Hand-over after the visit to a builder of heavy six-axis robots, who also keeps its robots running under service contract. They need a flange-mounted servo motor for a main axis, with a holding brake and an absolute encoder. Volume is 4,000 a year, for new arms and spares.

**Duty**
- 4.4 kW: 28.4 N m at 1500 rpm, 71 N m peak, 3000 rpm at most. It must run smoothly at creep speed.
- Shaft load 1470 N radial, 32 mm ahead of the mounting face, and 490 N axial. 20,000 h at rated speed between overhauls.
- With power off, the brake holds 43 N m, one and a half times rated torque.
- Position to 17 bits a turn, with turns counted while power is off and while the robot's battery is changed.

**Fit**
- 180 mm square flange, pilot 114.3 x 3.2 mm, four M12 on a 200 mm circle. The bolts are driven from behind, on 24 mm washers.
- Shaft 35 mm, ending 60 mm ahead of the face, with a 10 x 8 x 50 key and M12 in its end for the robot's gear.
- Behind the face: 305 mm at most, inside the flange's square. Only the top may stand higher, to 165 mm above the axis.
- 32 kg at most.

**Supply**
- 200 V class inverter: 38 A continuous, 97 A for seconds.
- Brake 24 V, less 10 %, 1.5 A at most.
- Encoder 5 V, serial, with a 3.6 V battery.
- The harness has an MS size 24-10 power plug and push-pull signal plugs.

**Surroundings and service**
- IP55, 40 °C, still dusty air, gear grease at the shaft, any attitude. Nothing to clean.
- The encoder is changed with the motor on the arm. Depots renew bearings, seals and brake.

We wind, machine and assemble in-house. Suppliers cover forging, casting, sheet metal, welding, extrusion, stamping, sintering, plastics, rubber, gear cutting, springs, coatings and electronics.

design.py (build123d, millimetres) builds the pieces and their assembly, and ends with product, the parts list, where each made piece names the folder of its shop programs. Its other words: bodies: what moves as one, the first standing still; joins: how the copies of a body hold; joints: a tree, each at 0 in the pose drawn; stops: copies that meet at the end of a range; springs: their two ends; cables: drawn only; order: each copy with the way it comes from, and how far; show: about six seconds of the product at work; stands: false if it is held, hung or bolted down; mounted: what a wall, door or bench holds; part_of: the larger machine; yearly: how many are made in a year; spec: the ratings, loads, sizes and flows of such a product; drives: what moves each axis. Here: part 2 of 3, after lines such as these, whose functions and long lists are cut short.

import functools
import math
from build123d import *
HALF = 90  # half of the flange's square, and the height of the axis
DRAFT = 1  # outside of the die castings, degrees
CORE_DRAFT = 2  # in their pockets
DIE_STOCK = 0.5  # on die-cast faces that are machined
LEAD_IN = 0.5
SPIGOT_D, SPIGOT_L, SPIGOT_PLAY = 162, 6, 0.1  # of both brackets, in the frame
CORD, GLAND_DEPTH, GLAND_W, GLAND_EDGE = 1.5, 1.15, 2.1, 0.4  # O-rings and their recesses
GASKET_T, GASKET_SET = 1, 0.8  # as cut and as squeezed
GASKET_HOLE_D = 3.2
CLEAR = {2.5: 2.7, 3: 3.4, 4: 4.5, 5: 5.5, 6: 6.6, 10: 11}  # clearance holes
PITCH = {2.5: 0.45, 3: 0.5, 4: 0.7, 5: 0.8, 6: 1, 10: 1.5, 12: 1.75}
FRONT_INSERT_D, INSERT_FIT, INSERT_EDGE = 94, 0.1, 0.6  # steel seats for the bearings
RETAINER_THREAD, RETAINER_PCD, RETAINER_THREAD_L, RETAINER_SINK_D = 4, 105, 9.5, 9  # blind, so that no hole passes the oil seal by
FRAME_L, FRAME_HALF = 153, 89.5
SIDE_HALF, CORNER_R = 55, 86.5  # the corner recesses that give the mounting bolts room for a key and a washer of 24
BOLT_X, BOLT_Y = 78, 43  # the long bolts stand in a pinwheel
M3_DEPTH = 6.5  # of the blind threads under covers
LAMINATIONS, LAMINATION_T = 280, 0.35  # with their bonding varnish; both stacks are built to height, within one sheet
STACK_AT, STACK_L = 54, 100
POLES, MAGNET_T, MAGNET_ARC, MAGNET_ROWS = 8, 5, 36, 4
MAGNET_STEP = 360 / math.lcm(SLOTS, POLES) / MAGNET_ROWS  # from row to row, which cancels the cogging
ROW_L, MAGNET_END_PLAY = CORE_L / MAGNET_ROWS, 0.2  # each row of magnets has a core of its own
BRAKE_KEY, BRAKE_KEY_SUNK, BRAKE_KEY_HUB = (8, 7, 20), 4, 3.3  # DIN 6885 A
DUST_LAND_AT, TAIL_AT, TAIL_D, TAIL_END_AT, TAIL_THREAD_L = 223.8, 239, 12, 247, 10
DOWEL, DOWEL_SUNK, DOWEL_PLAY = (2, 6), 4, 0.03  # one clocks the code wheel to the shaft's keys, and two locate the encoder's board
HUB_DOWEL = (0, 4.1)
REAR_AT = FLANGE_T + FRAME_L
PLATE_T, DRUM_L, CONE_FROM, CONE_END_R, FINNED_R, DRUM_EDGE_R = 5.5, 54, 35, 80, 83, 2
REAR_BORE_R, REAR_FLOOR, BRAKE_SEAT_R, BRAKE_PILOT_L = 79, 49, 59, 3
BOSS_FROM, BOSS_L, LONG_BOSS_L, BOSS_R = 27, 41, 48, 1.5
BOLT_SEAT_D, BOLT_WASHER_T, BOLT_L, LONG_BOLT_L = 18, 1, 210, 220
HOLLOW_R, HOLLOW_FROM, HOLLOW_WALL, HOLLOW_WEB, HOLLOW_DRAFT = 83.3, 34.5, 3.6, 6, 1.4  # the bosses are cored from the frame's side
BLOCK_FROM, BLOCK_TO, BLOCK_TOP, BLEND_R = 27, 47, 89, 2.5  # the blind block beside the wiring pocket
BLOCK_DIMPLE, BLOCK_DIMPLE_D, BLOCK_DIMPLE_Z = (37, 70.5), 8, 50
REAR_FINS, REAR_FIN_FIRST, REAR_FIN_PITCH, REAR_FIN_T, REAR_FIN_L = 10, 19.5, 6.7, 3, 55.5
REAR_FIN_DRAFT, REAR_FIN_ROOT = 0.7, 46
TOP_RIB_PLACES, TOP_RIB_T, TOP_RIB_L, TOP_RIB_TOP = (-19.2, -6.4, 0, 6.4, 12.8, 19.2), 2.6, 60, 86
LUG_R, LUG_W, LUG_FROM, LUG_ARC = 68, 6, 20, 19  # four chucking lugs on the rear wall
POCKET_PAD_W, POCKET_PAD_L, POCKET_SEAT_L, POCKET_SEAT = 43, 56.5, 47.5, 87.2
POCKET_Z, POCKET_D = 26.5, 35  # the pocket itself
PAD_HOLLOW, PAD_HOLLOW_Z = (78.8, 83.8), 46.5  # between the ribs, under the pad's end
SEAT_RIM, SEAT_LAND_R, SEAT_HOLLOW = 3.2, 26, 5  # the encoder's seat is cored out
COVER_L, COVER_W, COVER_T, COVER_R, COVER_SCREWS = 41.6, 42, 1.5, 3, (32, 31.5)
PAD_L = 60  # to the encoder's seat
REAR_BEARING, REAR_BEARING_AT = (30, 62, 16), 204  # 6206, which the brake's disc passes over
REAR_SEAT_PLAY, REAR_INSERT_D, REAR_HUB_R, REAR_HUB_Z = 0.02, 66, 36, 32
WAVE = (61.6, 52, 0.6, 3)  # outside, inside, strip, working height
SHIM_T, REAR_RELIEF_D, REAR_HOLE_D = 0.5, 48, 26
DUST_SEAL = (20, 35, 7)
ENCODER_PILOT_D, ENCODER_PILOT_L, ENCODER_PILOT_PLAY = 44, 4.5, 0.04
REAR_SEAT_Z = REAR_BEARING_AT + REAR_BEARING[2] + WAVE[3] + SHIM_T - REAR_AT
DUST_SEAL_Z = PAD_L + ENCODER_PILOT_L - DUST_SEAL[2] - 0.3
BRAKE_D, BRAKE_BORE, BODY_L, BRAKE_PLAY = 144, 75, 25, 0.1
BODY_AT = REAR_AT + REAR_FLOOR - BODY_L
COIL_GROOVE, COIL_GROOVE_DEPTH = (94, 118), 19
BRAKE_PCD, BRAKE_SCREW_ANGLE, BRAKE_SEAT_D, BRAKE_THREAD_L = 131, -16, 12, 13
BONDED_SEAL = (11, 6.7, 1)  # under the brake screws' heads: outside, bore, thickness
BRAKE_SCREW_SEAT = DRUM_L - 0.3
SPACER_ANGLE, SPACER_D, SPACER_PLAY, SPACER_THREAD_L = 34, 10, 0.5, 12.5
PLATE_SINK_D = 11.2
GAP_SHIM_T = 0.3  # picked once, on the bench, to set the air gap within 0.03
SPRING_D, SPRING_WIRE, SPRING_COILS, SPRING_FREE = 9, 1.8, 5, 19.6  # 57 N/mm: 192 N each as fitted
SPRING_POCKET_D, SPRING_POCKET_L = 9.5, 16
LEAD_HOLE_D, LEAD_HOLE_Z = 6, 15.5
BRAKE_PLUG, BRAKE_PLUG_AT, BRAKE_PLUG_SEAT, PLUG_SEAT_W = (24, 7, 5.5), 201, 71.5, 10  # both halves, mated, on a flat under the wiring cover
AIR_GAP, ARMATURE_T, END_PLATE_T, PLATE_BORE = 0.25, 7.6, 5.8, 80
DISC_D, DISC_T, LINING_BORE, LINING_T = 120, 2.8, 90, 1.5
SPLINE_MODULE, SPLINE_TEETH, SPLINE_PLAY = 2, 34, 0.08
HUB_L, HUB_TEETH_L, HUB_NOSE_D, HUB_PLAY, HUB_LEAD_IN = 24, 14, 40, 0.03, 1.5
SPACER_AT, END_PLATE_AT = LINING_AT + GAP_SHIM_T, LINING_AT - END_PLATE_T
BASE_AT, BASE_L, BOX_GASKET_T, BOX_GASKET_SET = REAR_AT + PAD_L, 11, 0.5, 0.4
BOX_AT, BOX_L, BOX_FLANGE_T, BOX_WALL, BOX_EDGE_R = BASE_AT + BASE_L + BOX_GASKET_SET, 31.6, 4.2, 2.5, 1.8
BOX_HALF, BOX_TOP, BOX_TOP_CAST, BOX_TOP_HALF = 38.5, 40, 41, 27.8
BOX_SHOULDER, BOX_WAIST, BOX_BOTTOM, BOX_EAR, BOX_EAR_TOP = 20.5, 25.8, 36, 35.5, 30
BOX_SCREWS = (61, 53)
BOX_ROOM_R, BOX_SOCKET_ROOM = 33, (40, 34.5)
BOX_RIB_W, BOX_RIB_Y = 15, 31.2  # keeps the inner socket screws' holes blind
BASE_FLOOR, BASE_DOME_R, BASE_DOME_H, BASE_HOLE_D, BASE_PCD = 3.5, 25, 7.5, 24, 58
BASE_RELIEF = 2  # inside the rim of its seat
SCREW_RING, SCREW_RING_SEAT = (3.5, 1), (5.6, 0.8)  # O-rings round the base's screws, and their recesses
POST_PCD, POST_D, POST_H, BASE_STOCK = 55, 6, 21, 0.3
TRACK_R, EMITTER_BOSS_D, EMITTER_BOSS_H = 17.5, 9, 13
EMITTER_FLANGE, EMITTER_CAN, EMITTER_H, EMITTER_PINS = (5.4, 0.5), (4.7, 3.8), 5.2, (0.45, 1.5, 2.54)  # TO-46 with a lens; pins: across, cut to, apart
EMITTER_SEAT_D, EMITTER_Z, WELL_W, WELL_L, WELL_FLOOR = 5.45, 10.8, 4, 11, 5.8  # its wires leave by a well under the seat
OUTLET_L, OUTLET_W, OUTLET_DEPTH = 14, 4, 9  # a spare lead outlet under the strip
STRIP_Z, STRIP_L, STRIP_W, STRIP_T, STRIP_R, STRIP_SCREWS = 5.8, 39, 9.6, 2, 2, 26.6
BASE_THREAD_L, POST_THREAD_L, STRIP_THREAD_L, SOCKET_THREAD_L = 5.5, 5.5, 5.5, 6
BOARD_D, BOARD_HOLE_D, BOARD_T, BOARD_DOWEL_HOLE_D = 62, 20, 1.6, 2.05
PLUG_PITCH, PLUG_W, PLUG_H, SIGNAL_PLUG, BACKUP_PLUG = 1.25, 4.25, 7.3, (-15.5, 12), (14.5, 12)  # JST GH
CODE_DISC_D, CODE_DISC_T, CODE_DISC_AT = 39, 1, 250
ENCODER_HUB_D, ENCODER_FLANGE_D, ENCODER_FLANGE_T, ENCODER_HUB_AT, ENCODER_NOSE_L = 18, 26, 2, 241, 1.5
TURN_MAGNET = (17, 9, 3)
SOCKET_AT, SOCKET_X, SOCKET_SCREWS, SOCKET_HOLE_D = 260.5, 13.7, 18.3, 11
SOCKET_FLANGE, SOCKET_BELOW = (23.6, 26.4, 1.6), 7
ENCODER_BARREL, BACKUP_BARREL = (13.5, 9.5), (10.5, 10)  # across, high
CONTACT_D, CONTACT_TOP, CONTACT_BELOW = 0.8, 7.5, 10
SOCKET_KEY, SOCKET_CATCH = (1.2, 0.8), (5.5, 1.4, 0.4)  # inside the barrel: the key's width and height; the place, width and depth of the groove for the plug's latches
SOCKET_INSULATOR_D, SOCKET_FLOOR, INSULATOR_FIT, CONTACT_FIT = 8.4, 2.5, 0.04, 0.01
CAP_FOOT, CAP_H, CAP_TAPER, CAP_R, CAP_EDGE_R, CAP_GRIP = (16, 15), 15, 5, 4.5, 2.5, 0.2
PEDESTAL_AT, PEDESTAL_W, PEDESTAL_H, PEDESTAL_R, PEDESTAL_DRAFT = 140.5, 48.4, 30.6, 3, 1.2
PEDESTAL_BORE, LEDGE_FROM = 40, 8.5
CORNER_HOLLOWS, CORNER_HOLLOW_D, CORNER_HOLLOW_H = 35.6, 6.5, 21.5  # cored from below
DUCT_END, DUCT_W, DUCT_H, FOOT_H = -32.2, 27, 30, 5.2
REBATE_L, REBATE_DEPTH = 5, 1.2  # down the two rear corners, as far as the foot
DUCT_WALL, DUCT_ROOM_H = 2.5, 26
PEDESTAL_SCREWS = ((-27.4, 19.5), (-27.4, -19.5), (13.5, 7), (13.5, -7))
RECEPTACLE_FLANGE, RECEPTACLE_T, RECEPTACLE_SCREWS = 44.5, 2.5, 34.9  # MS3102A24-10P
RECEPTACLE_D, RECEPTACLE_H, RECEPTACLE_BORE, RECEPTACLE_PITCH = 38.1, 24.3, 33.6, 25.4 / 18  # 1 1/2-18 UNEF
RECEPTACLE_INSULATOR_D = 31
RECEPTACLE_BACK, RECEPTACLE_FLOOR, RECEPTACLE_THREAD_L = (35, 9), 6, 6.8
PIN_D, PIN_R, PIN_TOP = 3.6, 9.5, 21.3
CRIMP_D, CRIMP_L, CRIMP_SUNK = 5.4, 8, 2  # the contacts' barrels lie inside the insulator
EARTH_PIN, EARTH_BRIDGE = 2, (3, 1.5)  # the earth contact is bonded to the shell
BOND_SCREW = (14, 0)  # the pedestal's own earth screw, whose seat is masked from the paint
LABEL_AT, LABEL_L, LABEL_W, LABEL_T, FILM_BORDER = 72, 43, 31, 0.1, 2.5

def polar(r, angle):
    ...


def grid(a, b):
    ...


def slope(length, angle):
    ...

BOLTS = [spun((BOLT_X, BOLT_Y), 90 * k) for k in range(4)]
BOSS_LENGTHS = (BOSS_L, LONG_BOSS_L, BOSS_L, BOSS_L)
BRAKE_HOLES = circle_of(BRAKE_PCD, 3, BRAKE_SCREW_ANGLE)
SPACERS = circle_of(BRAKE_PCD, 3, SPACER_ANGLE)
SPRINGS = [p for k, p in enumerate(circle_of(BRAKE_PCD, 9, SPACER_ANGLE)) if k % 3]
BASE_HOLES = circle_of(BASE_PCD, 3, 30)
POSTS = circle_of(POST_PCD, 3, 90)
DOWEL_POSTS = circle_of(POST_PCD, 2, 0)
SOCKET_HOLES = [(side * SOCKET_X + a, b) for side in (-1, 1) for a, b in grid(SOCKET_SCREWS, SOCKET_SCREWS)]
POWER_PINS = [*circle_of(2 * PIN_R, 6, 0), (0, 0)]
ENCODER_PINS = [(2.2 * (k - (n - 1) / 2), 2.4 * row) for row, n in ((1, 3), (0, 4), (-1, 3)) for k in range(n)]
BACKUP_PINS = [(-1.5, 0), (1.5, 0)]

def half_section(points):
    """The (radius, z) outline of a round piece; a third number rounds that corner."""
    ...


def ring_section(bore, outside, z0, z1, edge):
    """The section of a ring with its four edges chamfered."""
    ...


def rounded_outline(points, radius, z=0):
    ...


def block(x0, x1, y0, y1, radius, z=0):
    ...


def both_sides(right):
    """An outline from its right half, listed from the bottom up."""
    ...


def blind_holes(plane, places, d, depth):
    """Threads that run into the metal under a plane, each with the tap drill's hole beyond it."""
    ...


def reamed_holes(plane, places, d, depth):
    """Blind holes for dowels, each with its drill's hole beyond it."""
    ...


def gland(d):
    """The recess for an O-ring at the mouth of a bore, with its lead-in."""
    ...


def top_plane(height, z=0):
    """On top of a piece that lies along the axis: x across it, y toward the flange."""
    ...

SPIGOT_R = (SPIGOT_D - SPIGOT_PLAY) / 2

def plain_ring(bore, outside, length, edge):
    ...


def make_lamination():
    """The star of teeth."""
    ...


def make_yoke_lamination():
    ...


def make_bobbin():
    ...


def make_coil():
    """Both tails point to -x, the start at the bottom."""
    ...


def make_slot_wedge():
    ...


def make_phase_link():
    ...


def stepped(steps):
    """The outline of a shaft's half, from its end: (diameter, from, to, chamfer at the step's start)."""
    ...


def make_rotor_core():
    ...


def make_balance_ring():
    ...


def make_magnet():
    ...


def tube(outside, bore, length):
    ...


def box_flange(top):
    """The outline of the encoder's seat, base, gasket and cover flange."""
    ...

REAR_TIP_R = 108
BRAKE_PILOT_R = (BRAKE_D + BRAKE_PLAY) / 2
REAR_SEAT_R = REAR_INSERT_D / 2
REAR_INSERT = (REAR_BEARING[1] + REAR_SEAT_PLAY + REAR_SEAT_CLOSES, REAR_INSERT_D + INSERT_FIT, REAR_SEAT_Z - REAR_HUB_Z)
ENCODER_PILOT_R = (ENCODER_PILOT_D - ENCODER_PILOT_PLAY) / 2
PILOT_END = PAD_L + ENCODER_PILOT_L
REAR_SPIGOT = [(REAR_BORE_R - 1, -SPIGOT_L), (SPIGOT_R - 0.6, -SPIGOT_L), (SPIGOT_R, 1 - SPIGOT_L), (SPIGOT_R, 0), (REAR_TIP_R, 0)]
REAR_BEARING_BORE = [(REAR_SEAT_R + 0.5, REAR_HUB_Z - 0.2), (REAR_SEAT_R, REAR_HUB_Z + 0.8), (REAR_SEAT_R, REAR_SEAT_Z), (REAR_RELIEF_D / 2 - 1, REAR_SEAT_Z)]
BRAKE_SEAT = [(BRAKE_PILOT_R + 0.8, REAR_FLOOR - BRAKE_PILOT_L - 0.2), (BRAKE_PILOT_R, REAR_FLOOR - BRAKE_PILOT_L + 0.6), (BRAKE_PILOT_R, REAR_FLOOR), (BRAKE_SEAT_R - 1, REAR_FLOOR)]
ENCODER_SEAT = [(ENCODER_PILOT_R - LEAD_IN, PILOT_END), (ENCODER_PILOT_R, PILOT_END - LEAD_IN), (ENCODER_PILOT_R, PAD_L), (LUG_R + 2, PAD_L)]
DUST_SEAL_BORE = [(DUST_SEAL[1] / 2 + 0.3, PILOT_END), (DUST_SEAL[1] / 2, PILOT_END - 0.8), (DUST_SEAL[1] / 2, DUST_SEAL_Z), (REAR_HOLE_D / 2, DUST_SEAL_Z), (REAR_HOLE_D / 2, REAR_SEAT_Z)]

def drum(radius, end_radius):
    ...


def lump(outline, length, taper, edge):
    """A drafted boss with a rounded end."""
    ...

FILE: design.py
def rear_room():
    """The brake's room, round the bearing's hub."""
    s, step = DIE_STOCK, REAR_FLOOR - BRAKE_PILOT_L
    seat, hub_root = REAR_SEAT_R - s, REAR_HUB_R + slope(REAR_FLOOR - REAR_HUB_Z, 1.5)
    with BuildPart() as room:
        revolve(half_section([
            (0, -SPIGOT_L - s), (REAR_BORE_R, -SPIGOT_L - s), (REAR_BORE_R - 1, CONE_FROM), (REAR_BORE_R - 2.5, step, 1.5), (BRAKE_PILOT_R - s, step), (BRAKE_PILOT_R - s - 0.2, REAR_FLOOR - s),
            (BRAKE_SEAT_R, REAR_FLOOR - s), (BRAKE_SEAT_R - 1, REAR_FLOOR + 1), (hub_root, REAR_FLOOR + 1, 1.5), (REAR_HUB_R, REAR_HUB_Z),
            (seat + 0.2, REAR_HUB_Z), (seat - 0.5, REAR_SEAT_Z - s), (REAR_RELIEF_D / 2, REAR_SEAT_Z - s), (REAR_RELIEF_D / 2 - 3, REAR_SEAT_Z + 3), (0, REAR_SEAT_Z + 3)]), Axis.Z)
    return room.part


def wiring_pocket(reach=5):
    """The pocket and the cover's seat, from the brake's room to reach above the seat."""
    depth = POCKET_SEAT - REAR_BORE_R + 6
    with BuildPart() as pocket:
        with BuildSketch(top_plane(POCKET_SEAT, POCKET_Z)):
            Circle(POCKET_D / 2)
        extrude(amount=-depth, taper=3)
        with BuildSketch(top_plane(POCKET_SEAT, PLATE_T)):
            Rectangle(POCKET_PAD_W + 3, POCKET_SEAT_L - PLATE_T + 1, align=(Align.CENTER, Align.MAX))
        extrude(amount=reach)
    return pocket.part


def boss_hollow(x0, x1, y0, y1, depth):
    """A drafted core, on what lies of a rectangle outside the O-ring's land."""
    with BuildPart() as hollow:
        for z in (-DIE_STOCK, depth):
            less = slope(z + DIE_STOCK, HOLLOW_DRAFT)
            with BuildSketch(Plane.XY.offset(z)) as section:
                with Locations(((x0 + x1) / 2, (y0 + y1) / 2)):
                    Rectangle(x1 - x0 - 2 * less, y1 - y0 - 2 * less)
                Circle(HOLLOW_R + less, mode=Mode.SUBTRACT)
                fillet(section.vertices(), 1.2)
        loft(ruled=True)
    return hollow.part


def within_rim(top, land_r, z):
    """What lies between the rim of the encoder's outline and a round land."""
    with BuildSketch(Plane.XY.offset(z)) as between:
        Polygon(*box_flange(top), align=None)
        offset(amount=-SEAT_RIM, kind=Kind.INTERSECTION)
        Circle(land_r, mode=Mode.SUBTRACT)
    return between.sketch


@functools.cache
def rear_casting():
    s, last_fin = DIE_STOCK, (REAR_FINS - 1) * REAR_FIN_PITCH - REAR_FIN_FIRST
    with BuildPart() as corners:  # the drum is full between the finned sides
        revolve(drum(CORNER_R - 0.1, CONE_END_R + 0.3), Axis.Z)
        with BuildSketch():
            with PolarLocations(0, 4):
                with Locations((last_fin - 0.4, BOLT_Y)):
                    Rectangle(HALF, HALF, align=Align.MIN)
        extrude(amount=DRUM_L, taper=DRAFT, mode=Mode.INTERSECT)
    with BuildPart() as fins:
        for k in range(REAR_FINS):
            y = REAR_FIN_FIRST - k * REAR_FIN_PITCH
            extrude(block(REAR_FIN_ROOT, HALF - 0.2, y - REAR_FIN_T / 2, y + REAR_FIN_T / 2, 1.2), REAR_FIN_L, taper=REAR_FIN_DRAFT)
        extrude(block(REAR_FIN_ROOT, HALF - 0.3, BOSS_FROM, BOSS_FROM + REAR_FIN_T, 1.2), DRUM_L - 1.5, taper=REAR_FIN_DRAFT)
    with BuildPart() as casting:
        with BuildSketch(Plane.XY.offset(-s)) as plate:
            Rectangle(2 * HALF, 2 * SIDE_HALF + 0.4)
            Rectangle(2 * SIDE_HALF + 0.4, 2 * HALF)
            fillet(plate.vertices().filter_by(lambda v: math.hypot(v.X, v.Y) > HALF), BOSS_R)
            Circle(CORNER_R + 0.1)
        extrude(amount=PLATE_T + s, taper=DRAFT)
        revolve(half_section([(0, -s), (SPIGOT_R + s + 0.2, -s), (SPIGOT_R + s, -SPIGOT_L - s), (0, -SPIGOT_L - s)]), Axis.Z)
        revolve(drum(FINNED_R, CONE_END_R), Axis.Z)
        add(corners.part)
        for k, length in enumerate(BOSS_LENGTHS):
            add(Rot(0, 0, 90 * k) * lump(block(SIDE_HALF, HALF - 0.1, BOSS_FROM + 0.1, SIDE_HALF, BOSS_R), length + s, REAR_FIN_DRAFT, 0.8))
        add([Rot(0, 0, angle) * fins.part for angle in (0, 180, 270)])
        add(lump(block(BLOCK_FROM, BLOCK_TO, SIDE_HALF, BLOCK_TOP, 2.2), DRUM_L + 0.6, DRAFT, 1))
        with BuildSketch(top_plane(BLOCK_TOP - 0.6, PLATE_T + BLEND_R)):  # blends the block into the plate
            with Locations((BLOCK_TO + BLEND_R - 0.3, 0)):
                Rectangle(BLEND_R + 3, BLEND_R + 1, align=(Align.MAX, Align.MIN))
                Circle(BLEND_R + 0.05, mode=Mode.SUBTRACT)
        extrude(amount=CORNER_R - BLOCK_TOP - 16)
        extrude(block(-POCKET_PAD_W / 2, POCKET_PAD_W / 2, CONE_END_R - 10, POCKET_SEAT + 1.3, BOSS_R), POCKET_SEAT_L, taper=DRAFT)
        extrude(block(0.2 - POCKET_PAD_W / 2, POCKET_PAD_W / 2 - 0.2, CONE_END_R - 9, POCKET_SEAT - 0.2, BOSS_R), POCKET_PAD_L, taper=DRAFT)
        extrude(block(2.5 - POCKET_PAD_W / 2, POCKET_PAD_W / 2 - 2.5, *PAD_HOLLOW, 1.5, POCKET_PAD_L), PAD_HOLLOW_Z - POCKET_PAD_L, taper=4, mode=Mode.SUBTRACT)
        for x in TOP_RIB_PLACES:  # ribs down the rear wall
            extrude(block(x - TOP_RIB_T / 2, x + TOP_RIB_T / 2, BOX_TOP - 3, TOP_RIB_TOP, 0.8, PAD_HOLLOW_Z - 0.5), TOP_RIB_L - PAD_HOLLOW_Z, taper=1.5)
        for k in range(4):
            revolve(Rot(0, 0, LUG_FROM + 90 * k) * half_section([(LUG_R - LUG_W - 0.3, DRUM_L - 1), (LUG_R + 0.3, DRUM_L - 1), (LUG_R, PAD_L + s), (LUG_R - LUG_W, PAD_L + s)]), Axis.Z, LUG_ARC)
        extrude(rounded_outline(box_flange(BOX_TOP), 2, DRUM_L - 1), PAD_L + s - DRUM_L + 1, taper=2)
        extrude(within_rim(BOX_TOP, SEAT_LAND_R, PAD_L + s), -SEAT_HOLLOW, taper=4, mode=Mode.SUBTRACT)
        with BuildSketch(Plane.XY.offset(PAD_L + s - SEAT_HOLLOW)):
            with Locations(*BASE_HOLES):
                Circle(3.8)
        extrude(amount=SEAT_HOLLOW, taper=4)
        revolve(half_section([(0, PAD_L), (ENCODER_PILOT_R + s + 0.2, PAD_L), (ENCODER_PILOT_R + s, PILOT_END + s), (0, PILOT_END + s)]), Axis.Z)
        revolve(half_section([(0, DUST_SEAL_Z + s), (DUST_SEAL[1] / 2 - s - 0.3, DUST_SEAL_Z + s), (DUST_SEAL[1] / 2 - s, PILOT_END + s), (0, PILOT_END + s)]), Axis.Z, mode=Mode.SUBTRACT)
        add([Rot(0, 0, 90 * k) * boss_hollow(SIDE_HALF, HALF - HOLLOW_WALL, HOLLOW_FROM, SIDE_HALF - HOLLOW_WALL, length - HOLLOW_WEB) for k, length in enumerate(BOSS_LENGTHS)], mode=Mode.SUBTRACT)
        add(boss_hollow(BLOCK_FROM + HOLLOW_WALL, BLOCK_TO - HOLLOW_WALL, SIDE_HALF, BLOCK_TOP - 3, DRUM_L - 4), mode=Mode.SUBTRACT)
        add(boss_hollow(-POCKET_PAD_W / 2, POCKET_PAD_W / 2, SIDE_HALF, HALF - 3, 2.5), mode=Mode.SUBTRACT)
        with BuildSketch(Plane.XY.offset(DRUM_L + 1)):
            with Locations(BLOCK_DIMPLE):
                Circle(BLOCK_DIMPLE_D / 2)
        extrude(amount=BLOCK_DIMPLE_Z - DRUM_L - 1, taper=6, mode=Mode.SUBTRACT)
        add(rear_room(), mode=Mode.SUBTRACT)
        add(wiring_pocket(), mode=Mode.SUBTRACT)
    return casting.part


def make_rear_bracket():
    front, rear = -SPIGOT_L - 3, PILOT_END + 3
    with BuildPart() as bracket:
        add(rear_casting())
        revolve(half_section([(REAR_SPIGOT[0][0], front), *REAR_SPIGOT, (REAR_TIP_R, front)]), Axis.Z, mode=Mode.SUBTRACT)
        for bore in (REAR_BEARING_BORE, BRAKE_SEAT):
            revolve(half_section([(bore[-1][0], bore[0][1]), *bore]), Axis.Z, mode=Mode.SUBTRACT)
        revolve(half_section([(0, rear), (0, REAR_SEAT_Z), *DUST_SEAL_BORE[::-1], *ENCODER_SEAT, (ENCODER_SEAT[-1][0], rear)]), Axis.Z, mode=Mode.SUBTRACT)
        for (x, y), length in zip(BOLTS, BOSS_LENGTHS):
            with Locations((x, y, rear)):
                CounterBoreHole(CLEAR[10] / 2, BOLT_SEAT_D / 2, rear - length, 2 * rear)
        with Locations(*[(x, y, rear) for x, y in BRAKE_HOLES]):
            CounterBoreHole(CLEAR[6] / 2, BRAKE_SEAT_D / 2, rear - BRAKE_SCREW_SEAT, rear - REAR_FLOOR + 1)
        add(blind_holes(Plane.XY.offset(PAD_L), BASE_HOLES, 3, BASE_THREAD_L), mode=Mode.SUBTRACT)
        add(blind_holes(top_plane(POCKET_SEAT, POCKET_Z), grid(*COVER_SCREWS[::-1]), 3, M3_DEPTH), mode=Mode.SUBTRACT)
    return bracket.part


def make_rear_insert():
    return plain_ring(*REAR_INSERT, INSERT_EDGE)


def flat_piece(length, width, radius, thickness, holes=(), hole_d=0, window_d=0):
    """A cover, gasket or label."""
    with BuildPart() as piece:
        with BuildSketch():
            RectangleRounded(length, width, radius)
            if holes:
                with Locations(*holes):
                    Circle(hole_d / 2, mode=Mode.SUBTRACT)
            if window_d:
                Circle(window_d / 2, mode=Mode.SUBTRACT)
        extrude(amount=thickness)
    return piece.part


def make_wiring_cover():
    return flat_piece(COVER_L, COVER_W, COVER_R, COVER_T, grid(*COVER_SCREWS), CLEAR[3])


def make_wiring_gasket():
    return flat_piece(COVER_L, COVER_W, COVER_R, GASKET_T, grid(*COVER_SCREWS), GASKET_HOLE_D, POCKET_D)


# ================================================================ brake
def make_magnet_body():
    with BuildPart() as body:
        revolve(ring_section(BRAKE_BORE, BRAKE_D, 0, BODY_L, LEAD_IN), Axis.Z)
        add(tube(COIL_GROOVE[1], COIL_GROOVE[0], COIL_GROOVE_DEPTH), mode=Mode.SUBTRACT)
        with BuildSketch():
            with Locations(*SPRINGS):
                Circle(SPRING_POCKET_D / 2)
        extrude(amount=SPRING_POCKET_L, mode=Mode.SUBTRACT)
        add(blind_holes(Plane(origin=(0, 0, 0), x_dir=(1, 0, 0), z_dir=(0, 0, -1)), [(x, -y) for x, y in SPACERS], 5, SPACER_THREAD_L), mode=Mode.SUBTRACT)
        add(blind_holes(Plane.XY.offset(BODY_L), BRAKE_HOLES, 6, BRAKE_THREAD_L), mode=Mode.SUBTRACT)
        with BuildSketch(top_plane(COIL_GROOVE[1] / 2 - 2, LEAD_HOLE_Z)):
            Circle(LEAD_HOLE_D / 2)
        extrude(amount=BRAKE_D / 4, mode=Mode.SUBTRACT)
        with BuildSketch(top_plane(BRAKE_PLUG_SEAT, BRAKE_PLUG_AT - BODY_AT)):
            Rectangle(BRAKE_PLUG[0], PLUG_SEAT_W)
        extrude(amount=BRAKE_PLUG[2], mode=Mode.SUBTRACT)
    return body.part


def make_brake_coil():
    return tube(COIL_GROOVE[1] - 0.2, COIL_GROOVE[0] + 0.2, COIL_GROOVE_DEPTH - 1)


def make_brake_plug():
    """Two keyed halves, one in the other, with their latch on top."""
    length, width, high = BRAKE_PLUG
    with BuildPart() as plug:
        Box(length, width - 1, high - 0.5, align=(Align.CENTER, Align.CENTER, Align.MIN))
        Box(length / 2, width, high, align=(Align.MIN, Align.CENTER, Align.MIN))
        Box(length / 2, width / 2, high + 2, align=(Align.CENTER, Align.CENTER, Align.MIN))
    return plug.part


def make_armature():
    with BuildPart() as armature:
        with BuildSketch():
            Circle(BRAKE_D / 2)
            Circle(BRAKE_BORE / 2, mode=Mode.SUBTRACT)
            with PolarLocations(BRAKE_PCD / 2 + SPACER_D, 3, SPACER_ANGLE):  # notches that slide on the spacers and take the torque
                SlotCenterToCenter(2 * SPACER_D, SPACER_D + SPACER_PLAY, mode=Mode.SUBTRACT)
        extrude(amount=ARMATURE_T)
    return armature.part


def make_end_plate():
    with BuildPart() as plate:
        with BuildSketch():
            Circle(BRAKE_D / 2)
            Circle(PLATE_BORE / 2, mode=Mode.SUBTRACT)
        extrude(amount=END_PLATE_T)
        with Locations(*[Pos(x, y) * Rot(0, 180, 0) for x, y in SPACERS]):
            CounterSinkHole(CLEAR[5] / 2, PLATE_SINK_D / 2, END_PLATE_T, counter_sink_angle=90)
    return plate.part


SPACER_L, SPACER_BORE, SPACER_EDGE = BODY_AT - SPACER_AT, 5.2, 0.3


def make_brake_spacer():
    return plain_ring(SPACER_BORE, SPACER_D, SPACER_L, SPACER_EDGE)


def make_brake_spring():
    return tube(SPRING_D, SPRING_D - 2 * SPRING_WIRE, SPRING_POCKET_L + AIR_GAP)


def spline_outline(root, tip, play):
    """Involute teeth of 20 degrees, the first on x; play thickens each flank."""
    pitch_r = SPLINE_MODULE * SPLINE_TEETH / 2
    base_r = pitch_r * math.cos(math.radians(20))

    def unrolled(r):
        pressure = math.acos(min(base_r / r, 1))
        return math.tan(pressure) - pressure

    radii = [root, (root + pitch_r) / 2, pitch_r, (pitch_r + tip) / 2, tip]
    flank = [(r, math.degrees(math.pi / 2 / SPLINE_TEETH + unrolled(pitch_r) - unrolled(r) + play / r)) for r in radii]
    tooth = [(r, -a) for r, a in flank] + flank[::-1]
    return [polar(r, a + 360 * k / SPLINE_TEETH) for k in range(SPLINE_TEETH) for r, a in tooth]


SPLINE_D = SPLINE_MODULE * (SPLINE_TEETH + 2)
SPLINE_ROOT_D = SPLINE_D - 4.5 * SPLINE_MODULE
DISC_BORE = SPLINE_D - 3.5 * SPLINE_MODULE
DISC_SPLINE = spline_outline(DISC_BORE / 2, SPLINE_D / 2 + 0.3, SPLINE_PLAY)
HUB_BORE = REAR_BEARING[0] + HUB_PLAY
HUB_KEYWAY_TO = REAR_BEARING[0] / 2 + BRAKE_KEY_HUB
HUB_OUTSIDE = stepped([(HUB_NOSE_D, HUB_L, HUB_TEETH_L, LEAD_IN), (SPLINE_D, HUB_TEETH_L, LEAD_IN, HUB_LEAD_IN)]) + [(SPLINE_D / 2 - LEAD_IN, 0)]
HUB_INSIDE = [(HUB_BORE / 2 + LEAD_IN, HUB_L), (HUB_BORE / 2, HUB_L - LEAD_IN), (HUB_BORE / 2, LEAD_IN), (HUB_BORE / 2 + LEAD_IN, 0)]


def make_brake_hub():
    with BuildPart() as hub:
        revolve(half_section([*HUB_OUTSIDE, *HUB_INSIDE[::-1]]), Axis.Z)
        with BuildSketch():
            Circle(SPLINE_D)
            Polygon(*spline_outline(SPLINE_ROOT_D / 2, SPLINE_D / 2 + 0.2, 0), align=None, mode=Mode.SUBTRACT)
        extrude(amount=HUB_TEETH_L, mode=Mode.SUBTRACT)
        Box(HUB_KEYWAY_TO, BRAKE_KEY[0], HUB_L, align=(Align.MIN, Align.CENTER, Align.MIN), mode=Mode.SUBTRACT)
    return hub.part


def make_brake_disc():
    with BuildPart() as disc:
        with BuildSketch():
            Circle(DISC_D / 2)
            Polygon(*DISC_SPLINE, align=None, mode=Mode.SUBTRACT)
        extrude(amount=DISC_T)
    return disc.part


def make_brake_lining():
    return tube(DISC_D, LINING_BORE, LINING_T)


# ================================================================ encoder
BASE_PILOT_R, BASE_PILOT_L = ENCODER_PILOT_D / 2, ENCODER_PILOT_L + 0.3
WELL = (0, (WELL_W - WELL_L) / 2 - TRACK_R)
BASE_BORE = [*gland(ENCODER_PILOT_D), (BASE_PILOT_R, GLAND_W), (BASE_PILOT_R, BASE_PILOT_L), (BASE_HOLE_D / 2, BASE_PILOT_L), (BASE_HOLE_D / 2, BASE_DOME_H + 1)]


@functools.cache
def base_casting():
    s, pilot_r, pilot_z, seat, post_h = DIE_STOCK, BASE_PILOT_R, BASE_PILOT_L, -BASE_STOCK, POST_H + BASE_STOCK - BASE_FLOOR
    with BuildPart() as casting:
        extrude(rounded_outline(box_flange(BOX_TOP_CAST), 2, seat), BASE_L - seat, taper=1.5)
        extrude(within_rim(BOX_TOP, BOX_ROOM_R, seat), BASE_RELIEF - seat, taper=6, mode=Mode.SUBTRACT)
        room = [(0, BASE_DOME_H), (BASE_DOME_R - 0.3, BASE_DOME_H, 0.6), (BASE_DOME_R, BASE_FLOOR, 0.6), (BOX_ROOM_R - 0.4, BASE_FLOOR, 0.6), (BOX_ROOM_R, BASE_L), (0, BASE_L)]
        revolve(half_section(room), Axis.Z, mode=Mode.SUBTRACT)
        revolve(half_section([(0, seat), (pilot_r - s + 0.2, seat), (pilot_r - s - 0.2, pilot_z - s), (0, pilot_z - s)]), Axis.Z, mode=Mode.SUBTRACT)
        with BuildSketch(Plane.XY.offset(BASE_FLOOR)):
            with Locations(*POSTS, *DOWEL_POSTS):
                Circle(POST_D / 2 + slope(post_h, 1.5))
        extrude(amount=post_h, taper=1.5)
        with BuildSketch(Plane.XY.offset(BASE_DOME_H)):
            with Locations((0, -TRACK_R)):
                Circle(EMITTER_BOSS_D / 2)
        extrude(amount=EMITTER_BOSS_H - BASE_DOME_H, taper=3)
    return casting.part


def make_encoder_base():
    with BuildPart() as base:
        add(base_casting())
        split(bisect_by=Plane.XY, keep=Keep.TOP)
        split(bisect_by=Plane.XY.offset(POST_H), keep=Keep.BOTTOM)
        revolve(half_section([(0, 0), *BASE_BORE, (0, BASE_BORE[-1][1])]), Axis.Z, mode=Mode.SUBTRACT)
        with Locations(*BASE_HOLES):
            Hole(SCREW_RING_SEAT[0] / 2, SCREW_RING_SEAT[1])
        with Locations(*[(x, y, BASE_FLOOR) for x, y in BASE_HOLES]):
            Hole(CLEAR[3] / 2, BASE_FLOOR)
        with Locations(*grid(*BOX_SCREWS)):
            Hole(1.5)  # M3
        add(blind_holes(Plane.XY.offset(POST_H), POSTS, 2.5, POST_THREAD_L), mode=Mode.SUBTRACT)
        add(reamed_holes(Plane.XY.offset(POST_H), DOWEL_POSTS, DOWEL[0], DOWEL_SUNK), mode=Mode.SUBTRACT)
        with BuildSketch(Plane.XY.offset(EMITTER_Z)):
            with Locations((0, -TRACK_R)):
                Circle(EMITTER_SEAT_D / 2)
        extrude(amount=EMITTER_BOSS_H, mode=Mode.SUBTRACT)
        with BuildSketch(Plane.XY.offset(WELL_FLOOR)):
            with Locations(WELL):
                SlotOverall(WELL_L, WELL_W, rotation=90)
        extrude(amount=EMITTER_BOSS_H, mode=Mode.SUBTRACT)
        split(bisect_by=top_plane(BOX_TOP), keep=Keep.BOTTOM)
        with BuildSketch(top_plane(BOX_TOP, STRIP_Z)):
            SlotOverall(OUTLET_L, OUTLET_W)
        extrude(amount=-OUTLET_DEPTH, mode=Mode.SUBTRACT)
        add(blind_holes(top_plane(BOX_TOP, STRIP_Z), [(-STRIP_SCREWS / 2, 0), (STRIP_SCREWS / 2, 0)], 3, STRIP_THREAD_L), mode=Mode.SUBTRACT)
    return base.part


def box_room():
    with BuildSketch() as room:
        Circle(BOX_ROOM_R)
        RectangleRounded(2 * (BOX_HALF - 3.6), 2 * (BOX_SHOULDER - 3), 3)
        RectangleRounded(*BOX_SOCKET_ROOM, 3, align=(Align.CENTER, Align.MIN))
    return room.sketch


@functools.cache
def box_casting():
    half, waist = BOX_HALF - 0.2, BOX_WAIST
    outline = both_sides([(waist, -BOX_BOTTOM), (waist, -BOX_SHOULDER), (half, -BOX_SHOULDER), (half, BOX_SHOULDER - 0.8), (waist, BOX_SHOULDER + 1), (waist, BOX_EAR_TOP), (BOX_TOP_HALF, BOX_EAR_TOP + 3), (BOX_TOP_HALF, BOX_TOP_CAST - 0.1)])
    with BuildPart() as casting:
        extrude(rounded_outline(outline, 2.8), BOX_L, taper=DRAFT)
        fillet(casting.edges().group_by(Axis.Z)[-1], BOX_EDGE_R)
        extrude(rounded_outline(box_flange(BOX_TOP_CAST), 2), BOX_FLANGE_T, taper=1.5)
        extrude(box_room(), BOX_L - BOX_WALL, taper=1.5, mode=Mode.SUBTRACT)
        fillet(casting.edges().filter_by_position(Axis.Z, BOX_L - BOX_WALL - 0.01, BOX_L - BOX_WALL + 0.01), 1)
        extrude(block(-BOX_RIB_W / 2, BOX_RIB_W / 2, BOX_RIB_Y, BOX_TOP - 2, 1.5, BOX_L - BOX_WALL + 0.5), BOX_WALL - BOX_L - 0.5, taper=1.5)
    return casting.part

def make_encoder_cover():
    top = top_plane(BOX_TOP, SOCKET_AT - BOX_AT)
    with BuildPart() as cover:
        add(box_casting())
        split(bisect_by=top, keep=Keep.BOTTOM)
        with Locations(*grid(*BOX_SCREWS)):
            Hole(CLEAR[3] / 2)
        with BuildSketch(top):
            with Locations((-SOCKET_X, 0), (SOCKET_X, 0)):
                Circle(SOCKET_HOLE_D / 2)
        extrude(amount=-SOCKET_BELOW - 4, mode=Mode.SUBTRACT)
        add(blind_holes(top, SOCKET_HOLES, 3, SOCKET_THREAD_L), mode=Mode.SUBTRACT)
    return cover.part


def make_encoder_gasket():
    with BuildPart() as gasket:
        with BuildSketch():
            add(rounded_outline(box_flange(BOX_TOP), 2))
            Circle(BOX_ROOM_R, mode=Mode.SUBTRACT)
            with Locations(*grid(*BOX_SCREWS)):
                Circle(GASKET_HOLE_D / 2, mode=Mode.SUBTRACT)
        extrude(amount=BOX_GASKET_T)
    return gasket.part


STRIP_HOLES = [(0, -STRIP_SCREWS / 2), (0, STRIP_SCREWS / 2)]


def make_outlet_strip():
    return flat_piece(STRIP_W, STRIP_L, STRIP_R, STRIP_T, STRIP_HOLES, CLEAR[3])


def make_outlet_gasket():
    return flat_piece(STRIP_W, STRIP_L, STRIP_R, GASKET_T, STRIP_HOLES, GASKET_HOLE_D)


DISC_SEAT = CODE_DISC_AT - ENCODER_HUB_AT
TURN_MAGNET_SEAT = DISC_SEAT + ENCODER_NOSE_L
ENCODER_HUB_L = TURN_MAGNET_SEAT + TURN_MAGNET[2]
ENCODER_HUB_NOSE = stepped([(TURN_MAGNET[1] - 0.06, ENCODER_HUB_L, TURN_MAGNET_SEAT, 0.3), (ENCODER_HUB_D - 0.04, TURN_MAGNET_SEAT, DISC_SEAT, 0.3), (ENCODER_FLANGE_D, DISC_SEAT, DISC_SEAT - ENCODER_FLANGE_T, 0.3)])
HUB_DOWEL_DEPTH = DOWEL[1] - DOWEL_SUNK + 0.3
ENCODER_HUB_SLEEVE = stepped([(ENCODER_HUB_D, 0, DISC_SEAT - ENCODER_FLANGE_T, 0.3)])
ENCODER_HUB_BORE = [(TAIL_D / 2 + 0.31, 0), (TAIL_D / 2 + 0.01, 0.3), (TAIL_D / 2 + 0.01, TAIL_END_AT - ENCODER_HUB_AT), (CLEAR[4] / 2, TAIL_END_AT - ENCODER_HUB_AT)]


def make_encoder_hub():
    with BuildPart() as hub:
        revolve(half_section([*ENCODER_HUB_NOSE, *ENCODER_HUB_SLEEVE[::-1], *ENCODER_HUB_BORE, (CLEAR[4] / 2, ENCODER_HUB_L)]), Axis.Z)
        add(reamed_holes(Plane(origin=(*HUB_DOWEL, TAIL_END_AT - ENCODER_HUB_AT), z_dir=(0, 0, -1)), [(0, 0)], DOWEL[0] + DOWEL_PLAY, HUB_DOWEL_DEPTH), mode=Mode.SUBTRACT)
    return hub.part


def make_code_disc():
    return tube(CODE_DISC_D, ENCODER_HUB_D, CODE_DISC_T)


def make_turn_magnet():
    return tube(*TURN_MAGNET)


def make_emitter():
    (flange_d, flange_t), (can_d, can_h), (pin_d, pin_l, pitch) = EMITTER_FLANGE, EMITTER_CAN, EMITTER_PINS
    with BuildPart() as emitter:
        revolve(half_section([(0, 0), (flange_d / 2, 0), (flange_d / 2, flange_t), (can_d / 2, flange_t), (can_d / 2, can_h), (2, can_h), (2, EMITTER_H, 1.3), (0, EMITTER_H)]), Axis.Z)
        with GridLocations(pitch, 0, 2, 1):
            Cylinder(pin_d / 2, pin_l, align=(Align.CENTER, Align.CENTER, Align.MAX))
    return emitter.part


def make_encoder_board():
    with BuildPart() as board:
        with BuildSketch():
            Circle(BOARD_D / 2)
            Circle(BOARD_HOLE_D / 2, mode=Mode.SUBTRACT)
            with Locations(*POSTS):
                Circle(CLEAR[2.5] / 2, mode=Mode.SUBTRACT)
            with Locations(*DOWEL_POSTS):
                Circle(BOARD_DOWEL_HOLE_D / 2, mode=Mode.SUBTRACT)
        extrude(amount=BOARD_T)
    return board.part


def board_plug(poles):
    """A header with its latching plug in it."""
    span = (poles - 1) * PLUG_PITCH
    with BuildPart() as plug:
        Box(span + 4.5, PLUG_W, 4, align=(Align.CENTER, Align.CENTER, Align.MIN))
        Box(span + 2.5, PLUG_W - 1.6, PLUG_H, align=(Align.CENTER, Align.CENTER, Align.MIN))
        Box(min(span + 1, 4), PLUG_W / 2, PLUG_H - 1, align=(Align.CENTER, Align.MAX, Align.MIN))  # the latch
    return plug.part


def make_socket_gasket():
    return flat_piece(*SOCKET_FLANGE[:2], 2.5, BOX_GASKET_T, grid(SOCKET_SCREWS, SOCKET_SCREWS), GASKET_HOLE_D, SOCKET_HOLE_D)


def socket(barrel):
    (across, high), (key_w, key_h), (catch_z, catch_w, catch_depth) = barrel, SOCKET_KEY, SOCKET_CATCH
    with BuildPart() as shell:
        add(flat_piece(SOCKET_FLANGE[0], SOCKET_FLANGE[1], 2.5, SOCKET_FLANGE[2], grid(SOCKET_SCREWS, SOCKET_SCREWS), GASKET_HOLE_D))
        inner, back = across / 2 - 1, SOCKET_HOLE_D / 2 - 0.15
        revolve(half_section([(0, -SOCKET_BELOW), (back - 0.4, -SOCKET_BELOW), (back, 0.4 - SOCKET_BELOW), (back, 0), (across / 2, 1), (across / 2, high - 0.3), (across / 2 - 0.3, high), (inner, high), (inner, SOCKET_FLOOR), (0, SOCKET_FLOOR)]), Axis.Z)
        Hole(SOCKET_INSULATOR_D / 2)
        add(Pos(0, 0, catch_z) * tube(2 * (inner + catch_depth), inner, catch_w), mode=Mode.SUBTRACT)
        with Locations((0, inner + catch_depth + 0.1, SOCKET_FLOOR)):
            Box(key_w, key_h + catch_depth + 0.1, high - SOCKET_FLOOR - 0.5, align=(Align.CENTER, Align.MAX, Align.MIN))  # the key
    return shell.part


def make_encoder_socket():
    return socket(ENCODER_BARREL)


def make_backup_socket():
    return socket(BACKUP_BARREL)


def insulator(d, bottom, top, pins, pin_d):
    """The insert that holds a receptacle's contacts in its shell."""
    with BuildPart() as insert:
        with BuildSketch(Plane.XY.offset(bottom)):
            Circle((d + INSULATOR_FIT) / 2)
            with Locations(*pins):
                Circle((pin_d - CONTACT_FIT) / 2, mode=Mode.SUBTRACT)
        extrude(amount=top - bottom)
    return insert.part


def make_encoder_insulator():
    return insulator(SOCKET_INSULATOR_D, -SOCKET_BELOW, SOCKET_FLOOR, ENCODER_PINS, CONTACT_D)


def make_backup_insulator():
    return insulator(SOCKET_INSULATOR_D, -SOCKET_BELOW, SOCKET_FLOOR, BACKUP_PINS, CONTACT_D)


def pin(d, bottom, top):
    with BuildPart() as contact:
        with Locations((0, 0, bottom)):
            Cylinder(d / 2, top - bottom, align=(Align.CENTER, Align.CENTER, Align.MIN))
        fillet(contact.edges().group_by(Axis.Z)[-1], 0.45 * d)
    return contact.part


def make_signal_contact():
    return pin(CONTACT_D, -CONTACT_BELOW, CONTACT_TOP)


def make_dust_cap():
    grip = (BACKUP_BARREL[0] - CAP_GRIP) / 2
    with BuildPart() as cap:
        for z in (0, CAP_H):
            with BuildSketch(Plane.XY.offset(z)):
                RectangleRounded(*[side - 2 * slope(z, CAP_TAPER) for side in CAP_FOOT], CAP_R)
        loft()
        fillet(cap.edges().group_by(Axis.Z)[-1], CAP_EDGE_R)
        revolve(half_section([(0, 0), (grip + LEAD_IN, 0), (grip, LEAD_IN), (grip, BACKUP_BARREL[1] - 1), (grip - 2, CAP_H - 2.5), (0, CAP_H - 2.5)]), Axis.Z, mode=Mode.SUBTRACT)
    return cap.part


# ================================================================ pedestal and power receptacle
PEDESTAL_FOOT_R = PEDESTAL_BORE / 2 - slope(PEDESTAL_H, CORE_DRAFT)


def pedestal_bore():
    with BuildPart() as bore:
        Cone(PEDESTAL_FOOT_R, PEDESTAL_BORE / 2, PEDESTAL_H, align=(Align.CENTER, Align.CENTER, Align.MIN))
    return bore.part


def duct_room():
    with BuildPart() as room:
        extrude(block(DUCT_END + DUCT_WALL, -LEDGE_FROM, DUCT_WALL - DUCT_W / 2, DUCT_W / 2 - DUCT_WALL, 2), DUCT_ROOM_H, taper=CORE_DRAFT)
        fillet(room.edges().group_by(Axis.Z)[-1], 0.8)
    return room.part


@functools.cache
def pedestal_casting():
    half = PEDESTAL_W / 2
    with BuildPart() as ledge:  # for the two inner screws
        extrude(block(LEDGE_FROM, half - 2, 2 - half, half - 2, 2), FOOT_H, taper=4)
    with BuildPart() as casting:
        extrude(block(-half, half, -half, half, PEDESTAL_R), PEDESTAL_H, taper=PEDESTAL_DRAFT)
        fillet(casting.edges().group_by(Axis.Z)[-1], 0.8)
        for side in (-1, 1):
            extrude(block(-half - 4, REBATE_L - half, *sorted((side * (half - REBATE_DEPTH), side * (half + 4))), 0.6, FOOT_H), PEDESTAL_H, taper=-PEDESTAL_DRAFT, mode=Mode.SUBTRACT)
        extrude(block(DUCT_END, -half + 4, -DUCT_W / 2, DUCT_W / 2, 2.5), DUCT_H, taper=PEDESTAL_DRAFT)
        extrude(block(DUCT_END, -half + 8, -half, half, 2), FOOT_H, taper=PEDESTAL_DRAFT)
        add([pedestal_bore(), duct_room()], mode=Mode.SUBTRACT)
        add(ledge.part)
        with BuildSketch():
            with GridLocations(CORNER_HOLLOWS, CORNER_HOLLOWS, 2, 2):
                Circle(CORNER_HOLLOW_D / 2)
        extrude(amount=CORNER_HOLLOW_H, taper=CORE_DRAFT, mode=Mode.SUBTRACT)
        fillet(casting.edges().filter_by_position(Axis.Z, CORNER_HOLLOW_H - 0.01, CORNER_HOLLOW_H + 0.01), 1)
    return casting.part


def make_pedestal():
    with BuildPart() as pedestal:
        add(pedestal_casting())
        with Locations(*[(x, y, FOOT_H) for x, y in PEDESTAL_SCREWS]):
            Hole(CLEAR[3] / 2, FOOT_H)
        with Locations((*BOND_SCREW, FOOT_H)):
            Hole(1.5, FOOT_H)  # M3
        add(blind_holes(Plane.XY.offset(PEDESTAL_H), grid(RECEPTACLE_SCREWS, RECEPTACLE_SCREWS), 3, RECEPTACLE_THREAD_L), mode=Mode.SUBTRACT)
    return pedestal.part


def make_pedestal_gasket():
    half = PEDESTAL_W / 2
    with BuildPart() as gasket:
        with BuildSketch():
            add(block(DUCT_END, half, -half, half, PEDESTAL_R))
            add(block(-half, LEDGE_FROM, -DUCT_W / 2 - 1.5, DUCT_W / 2 + 1.5, 4), mode=Mode.SUBTRACT)
            with Locations(*PEDESTAL_SCREWS):
                Circle(GASKET_HOLE_D / 2, mode=Mode.SUBTRACT)
        extrude(amount=GASKET_T)
    return gasket.part


def make_receptacle_gasket():
    return flat_piece(RECEPTACLE_FLANGE, RECEPTACLE_FLANGE, 4, GASKET_T, grid(RECEPTACLE_SCREWS, RECEPTACLE_SCREWS), GASKET_HOLE_D, RECEPTACLE_BACK[0] + 1)


def make_power_receptacle():
    r, root, bore, (back_d, back_l) = RECEPTACLE_D / 2, RECEPTACLE_D / 2 - 0.8, RECEPTACLE_BORE / 2, RECEPTACLE_BACK
    crests = [RECEPTACLE_H - 1.8 - k * RECEPTACLE_PITCH for k in range(12)]
    thread = [p for z in crests for p in ((root, z + RECEPTACLE_PITCH / 2), (r, z + 0.12), (r, z - 0.12))]
    with BuildPart() as shell:
        add(flat_piece(RECEPTACLE_FLANGE, RECEPTACLE_FLANGE, 4, RECEPTACLE_T, grid(RECEPTACLE_SCREWS, RECEPTACLE_SCREWS), 3.7))
        revolve(half_section([(0, RECEPTACLE_FLOOR), (bore, RECEPTACLE_FLOOR), (bore, RECEPTACLE_H), (root - 0.4, RECEPTACLE_H), *thread, (root, crests[-1] - RECEPTACLE_PITCH / 2), (root, 0), (back_d / 2, 0), (back_d / 2, LEAD_IN - back_l), (back_d / 2 - LEAD_IN, -back_l), (0, -back_l)]), Axis.Z)
        with Locations((0, bore + 0.3, RECEPTACLE_FLOOR)):
            Box(2, 1.8, RECEPTACLE_H - RECEPTACLE_FLOOR - 1.5, align=(Align.CENTER, Align.MAX, Align.MIN))  # the key
        Hole(RECEPTACLE_INSULATOR_D / 2)
    return shell.part


CRIMP_Z = CRIMP_SUNK - RECEPTACLE_BACK[1]


def make_earth_bridge():
    """From the earth contact's barrel to the shell."""
    with BuildPart() as bridge:
        with BuildSketch(Plane.XY.offset(CRIMP_Z)):
            with PolarLocations(PIN_R, 1, 60 * EARTH_PIN):
                Rectangle(PIN_R, EARTH_BRIDGE[0], align=(Align.MIN, Align.CENTER))
                Circle(CRIMP_D / 2, mode=Mode.SUBTRACT)
            Circle(RECEPTACLE_INSULATOR_D / 2, mode=Mode.INTERSECT)
        extrude(amount=EARTH_BRIDGE[1])
    return bridge.part


def make_power_insulator():
    back = -RECEPTACLE_BACK[1]
    with BuildPart() as insert:
        add(insulator(RECEPTACLE_INSULATOR_D, back, RECEPTACLE_FLOOR, POWER_PINS, PIN_D))
        with BuildSketch(Plane.XY.offset(back)):
            with Locations(*POWER_PINS):
                Circle(CRIMP_D / 2 + 0.05)
        extrude(amount=CRIMP_SUNK + CRIMP_L, mode=Mode.SUBTRACT)
        with BuildSketch(Plane.XY.offset(back)):
            with PolarLocations(PIN_R, 1, 60 * EARTH_PIN):
                Rectangle(PIN_R, EARTH_BRIDGE[0], align=(Align.MIN, Align.CENTER))
        extrude(amount=CRIMP_SUNK + EARTH_BRIDGE[1], mode=Mode.SUBTRACT)
    return insert.part


def make_power_contact():
    with BuildPart() as contact:
        add(pin(PIN_D, CRIMP_Z + CRIMP_L, PIN_TOP))
        revolve(half_section([(0, CRIMP_Z + CRIMP_L), (0, CRIMP_Z + CRIMP_L - 1), (PIN_D / 2, CRIMP_Z + CRIMP_L - 1), (PIN_D / 2, CRIMP_Z), (CRIMP_D / 2, CRIMP_Z), (CRIMP_D / 2, CRIMP_Z + CRIMP_L)]), Axis.Z)
    return contact.part


LUG_T, BRAID_T = 1, 1.6
EARTH_LUG, BOND_LUG = (11, 8, 4.3), (9, 6, 3.2)  # length from the eye, width, hole


def ring_lug(size):
    length, width, hole = size
    with BuildPart() as lug:
        with BuildSketch():
            Circle(width / 2)
            Rectangle(length, width, align=(Align.MIN, Align.CENTER))
            Circle(hole / 2, mode=Mode.SUBTRACT)
        extrude(amount=LUG_T)
        with Locations((length, 0)):
            Box(length / 2, width, BRAID_T + 0.8, align=(Align.MAX, Align.CENTER, Align.MIN))  # pressed shut round the braid
    return lug.part


def make_label():
    return flat_piece(LABEL_L, LABEL_W, 2, LABEL_T)


def make_label_film():
    return flat_piece(LABEL_L + 2 * FILM_BORDER, LABEL_W + 2 * FILM_BORDER, 2, LABEL_T)


# ================================================================ standard parts
def shank(d, length):
    return [(d / 2, 0), (d / 2, 0.6 * PITCH[d] - length), (d / 2 - 0.6 * PITCH[d], -length), (0, -length)]


def cap_screw(d, length, head_d, key):
    with BuildPart() as screw:
        revolve(half_section([(0, d), (head_d / 2 - d / 10, d), (head_d / 2, 0.9 * d), (head_d / 2, 0), *shank(d, length)]), Axis.Z)
        with BuildSketch(Plane.XY.offset(d)):
            RegularPolygon(key / 2, 6, major_radius=False)
        extrude(amount=-0.55 * d, mode=Mode.SUBTRACT)
    return screw.part


def countersunk_screw(d, length, key):
    """The origin lies on the top of the head."""
    with BuildPart() as screw:
        revolve(half_section([(0, 0), (1.12 * d, 0), (d / 2, -0.62 * d), *shank(d, length)[1:]]), Axis.Z)
        with BuildSketch():
            RegularPolygon(key / 2, 6, major_radius=False)
        extrude(amount=-0.44 * d, mode=Mode.SUBTRACT)
    return screw.part


def pan_screw(d, length, head_d, head_h, washer=0):
    """With a washer, that is captive under the head, and the origin lies on its underside."""
    top = washer + head_h
    seat = [(d / 2 + 0.5, washer), (d / 2 + 0.5, 0.8 * washer), (head_d / 2 + 0.1, 0.8 * washer), (head_d / 2 + 0.1, 0)] if washer else []
    with BuildPart() as screw:
        revolve(half_section([(0, top), (head_d / 2, top), (head_d / 2, washer), *seat, *shank(d, length - washer)]), Axis.Z)
        fillet(screw.edges().group_by(Axis.Z)[-1], 0.55 * head_h)
        with BuildSketch(Plane.XY.offset(top)):
            Rectangle(0.53 * head_d, 0.12 * head_d)
            Rectangle(0.12 * head_d, 0.53 * head_d)
        extrude(amount=-0.6 * head_h, mode=Mode.SUBTRACT)
    return screw.part


def ball_track(size):
    """The radii of the balls' circle and of a ball."""
    bore, outside, width = size
    return (bore + outside) / 4, 0.15 * (outside - bore)


def inner_ring(size):
    (bore, outside, width), (track, ball) = size, ball_track(size)
    with BuildPart() as ring:
        revolve(ring_section(bore, 2 * track - 1.2 * ball, 0, width, 1), Axis.Z)
        with Locations((0, 0, width / 2)):
            Torus(track, ball + 0.02, mode=Mode.SUBTRACT)
    return ring.part


def outer_ring(size):
    (bore, outside, width), (track, ball) = size, ball_track(size)
    with BuildPart() as ring:
        revolve(ring_section(2 * track + 1.2 * ball, outside, 0, width, 1), Axis.Z)
        add([Pos(0, 0, z) * tube(outside - 4, 2 * track - 1.2 * ball + 0.1, 1) for z in (1.2, width - 2.2)])
        with Locations((0, 0, width / 2)):
            Torus(track, ball)
    return ring.part


def lip_seal(size):
    """The open side, with the garter spring, faces +z; the dust lip lies at z = 0."""
    d, outside, w = size
    r, h = d / 2, (outside - d) / 2
    case = [(0.93, 0), (1, 0.1), (1, 0.9), (0.93, 1), (0.76, 1), (0.72, 0.95), (0.72, 0.28)]
    lips = [(0.3, 0.28), (0.25, 0.42), (0.3, 0.56), (0.41, 0.62), (0.41, 0.7), (0.3, 0.76), (0.36, 0.8), (0.36, 0.88), (0.3, 0.95), (0.23, 0.95), (0, 0.72), (0.205, 0.28), (0.21, 0.18), (0, 0.1), (0, 0.04), (0.22, 0)]
    with BuildPart() as seal:
        revolve(half_section([*[(r + a * h, b * w) for a, b in case], *[(r + a * w, b * w) for a, b in lips]]), Axis.Z)
    return seal.part


def o_ring(bore, cord=CORD):
    with BuildPart() as ring:
        Torus((bore + cord) / 2, cord / 2)
    return ring.part


def dowel_pin(d, length):
    with BuildPart() as dowel:
        Cylinder(d / 2, length, align=(Align.CENTER, Align.CENTER, Align.MIN))
        chamfer(dowel.edges().filter_by(GeomType.CIRCLE), d / 10)
    return dowel.part


def circlip(size):
    groove, thickness, back, lug, gap = size
    inner, lug_w = groove / 2, 0.82 * lug
    across = (gap + lug_w) / 2
    with BuildPart() as ring:
        with BuildSketch():
            with Locations((0, 0.2 * back)):
                Circle(inner + 0.8 * back)
            with Locations((-across, -0.6 * inner), (across, -0.6 * inner)):
                Rectangle(lug_w, inner + lug, align=(Align.CENTER, Align.MAX))
            Circle(inner + lug, mode=Mode.INTERSECT)
            Circle(inner, mode=Mode.SUBTRACT)
            Rectangle(gap, inner + 2 * lug, align=(Align.CENTER, Align.MAX), mode=Mode.SUBTRACT)
            down = math.sqrt((inner + 0.6 * lug) ** 2 - across**2)
            with Locations((-across, -down), (across, -down)):
                Circle(0.2 * lug, mode=Mode.SUBTRACT)
        extrude(amount=thickness)
    return ring.part


def parallel_key(size):
    width, height, length = size
    with BuildPart() as key:
        with BuildSketch():
            SlotOverall(length, width)
        extrude(amount=height)
        chamfer(key.edges().group_by(Axis.Z)[0] + key.edges().group_by(Axis.Z)[-1], 0.4)
    return key.part


def make_wave_washer():
    outside, inside, strip, high = WAVE
    rise = (high - strip) / 2
    rims = [Edge.make_spline([(*polar(d / 2, a), rise + polar(rise, 3 * a)[0]) for a in range(0, 360, 10)], periodic=True) for d in (inside, outside)]
    with BuildPart() as washer:
        extrude(Face.make_surface_from_curves(*rims), amount=strip, dir=(0, 0, 1))
    return washer.part


# ================================================================ assembly
def axial(behind, x=0, y=0, turn=0):
    """On or beside the axis, with z toward the rear."""
    return Location(Plane(origin=(0, 0, HALF), x_dir=(0, -1, 0), z_dir=(-1, 0, 0))) * Pos(x, y, behind) * Rot(0, 0, turn)


def forward(behind, x=0, y=0):
    return axial(behind, x, y) * Rot(0, 180, 0)


def on_top(behind, height, x=0, y=0):
    """Upright, at a height above the axis."""
    return Pos(x - behind, y, HALF + height)


PEDESTAL_Y = FRAME_HALF + GASKET_SET
RECEPTACLE_Y, BOND_Y = PEDESTAL_Y + PEDESTAL_H + GASKET_SET, PEDESTAL_Y + FOOT_H
COVER_AT, STRIP_AT, BOARD_AT = REAR_AT + POCKET_Z, BASE_AT + STRIP_Z, BASE_AT + POST_H
GASKET_SUNK = (GASKET_T - GASKET_SET) / 2
SOCKET_Y, BOX_GASKET_SUNK = BOX_TOP + BOX_GASKET_SET, (BOX_GASKET_T - BOX_GASKET_SET) / 2
MAGNET_PLACES = [(STACK_AT + row * ROW_L + MAGNET_END_PLAY / 2, 360 * k / POLES + row * MAGNET_STEP) for row in range(MAGNET_ROWS) for k in range(POLES)]  # north and south outward in turn
LAMINATION_PLACES = [STACK_AT + k * (STACK_L - LAMINATION_T) / (LAMINATIONS - 1) for k in range(LAMINATIONS)]

if __name__ == "__main__":
    lamination, bobbin, coil, wedge, link, magnet = make_lamination(), make_bobbin(), make_coil(), make_slot_wedge(), make_phase_link(), make_magnet()
    yoke_lamination, core, dowel = make_yoke_lamination(), make_rotor_core(), dowel_pin(*DOWEL)
    balance_ring, spacer, spring, lining = make_balance_ring(), make_brake_spacer(), make_brake_spring(), make_brake_lining()
    power_contact, signal_contact, spigot_o_ring, bolt_washer = make_power_contact(), make_signal_contact(), o_ring(SPIGOT_D), tube(16, 10.5, BOLT_WASHER_T)
    long_bolt, retainer_screw, brake_screw, plate_screw = cap_screw(10, BOLT_L, 16, 8), countersunk_screw(RETAINER_THREAD, 12, 2.5), cap_screw(6, 16, 10, 5), countersunk_screw(5, 30, 3)
    gap_shim, bonded_seal, screw_ring, socket_gasket = tube(SPACER_D, 5.05, GAP_SHIM_T), tube(*BONDED_SEAL), o_ring(*SCREW_RING), make_socket_gasket()
    base_screw, box_screw, board_screw = cap_screw(3, 8, 5.5, 2.5), cap_screw(3, 12, 5.5, 2.5), pan_screw(2.5, 6, 5, 2.1)
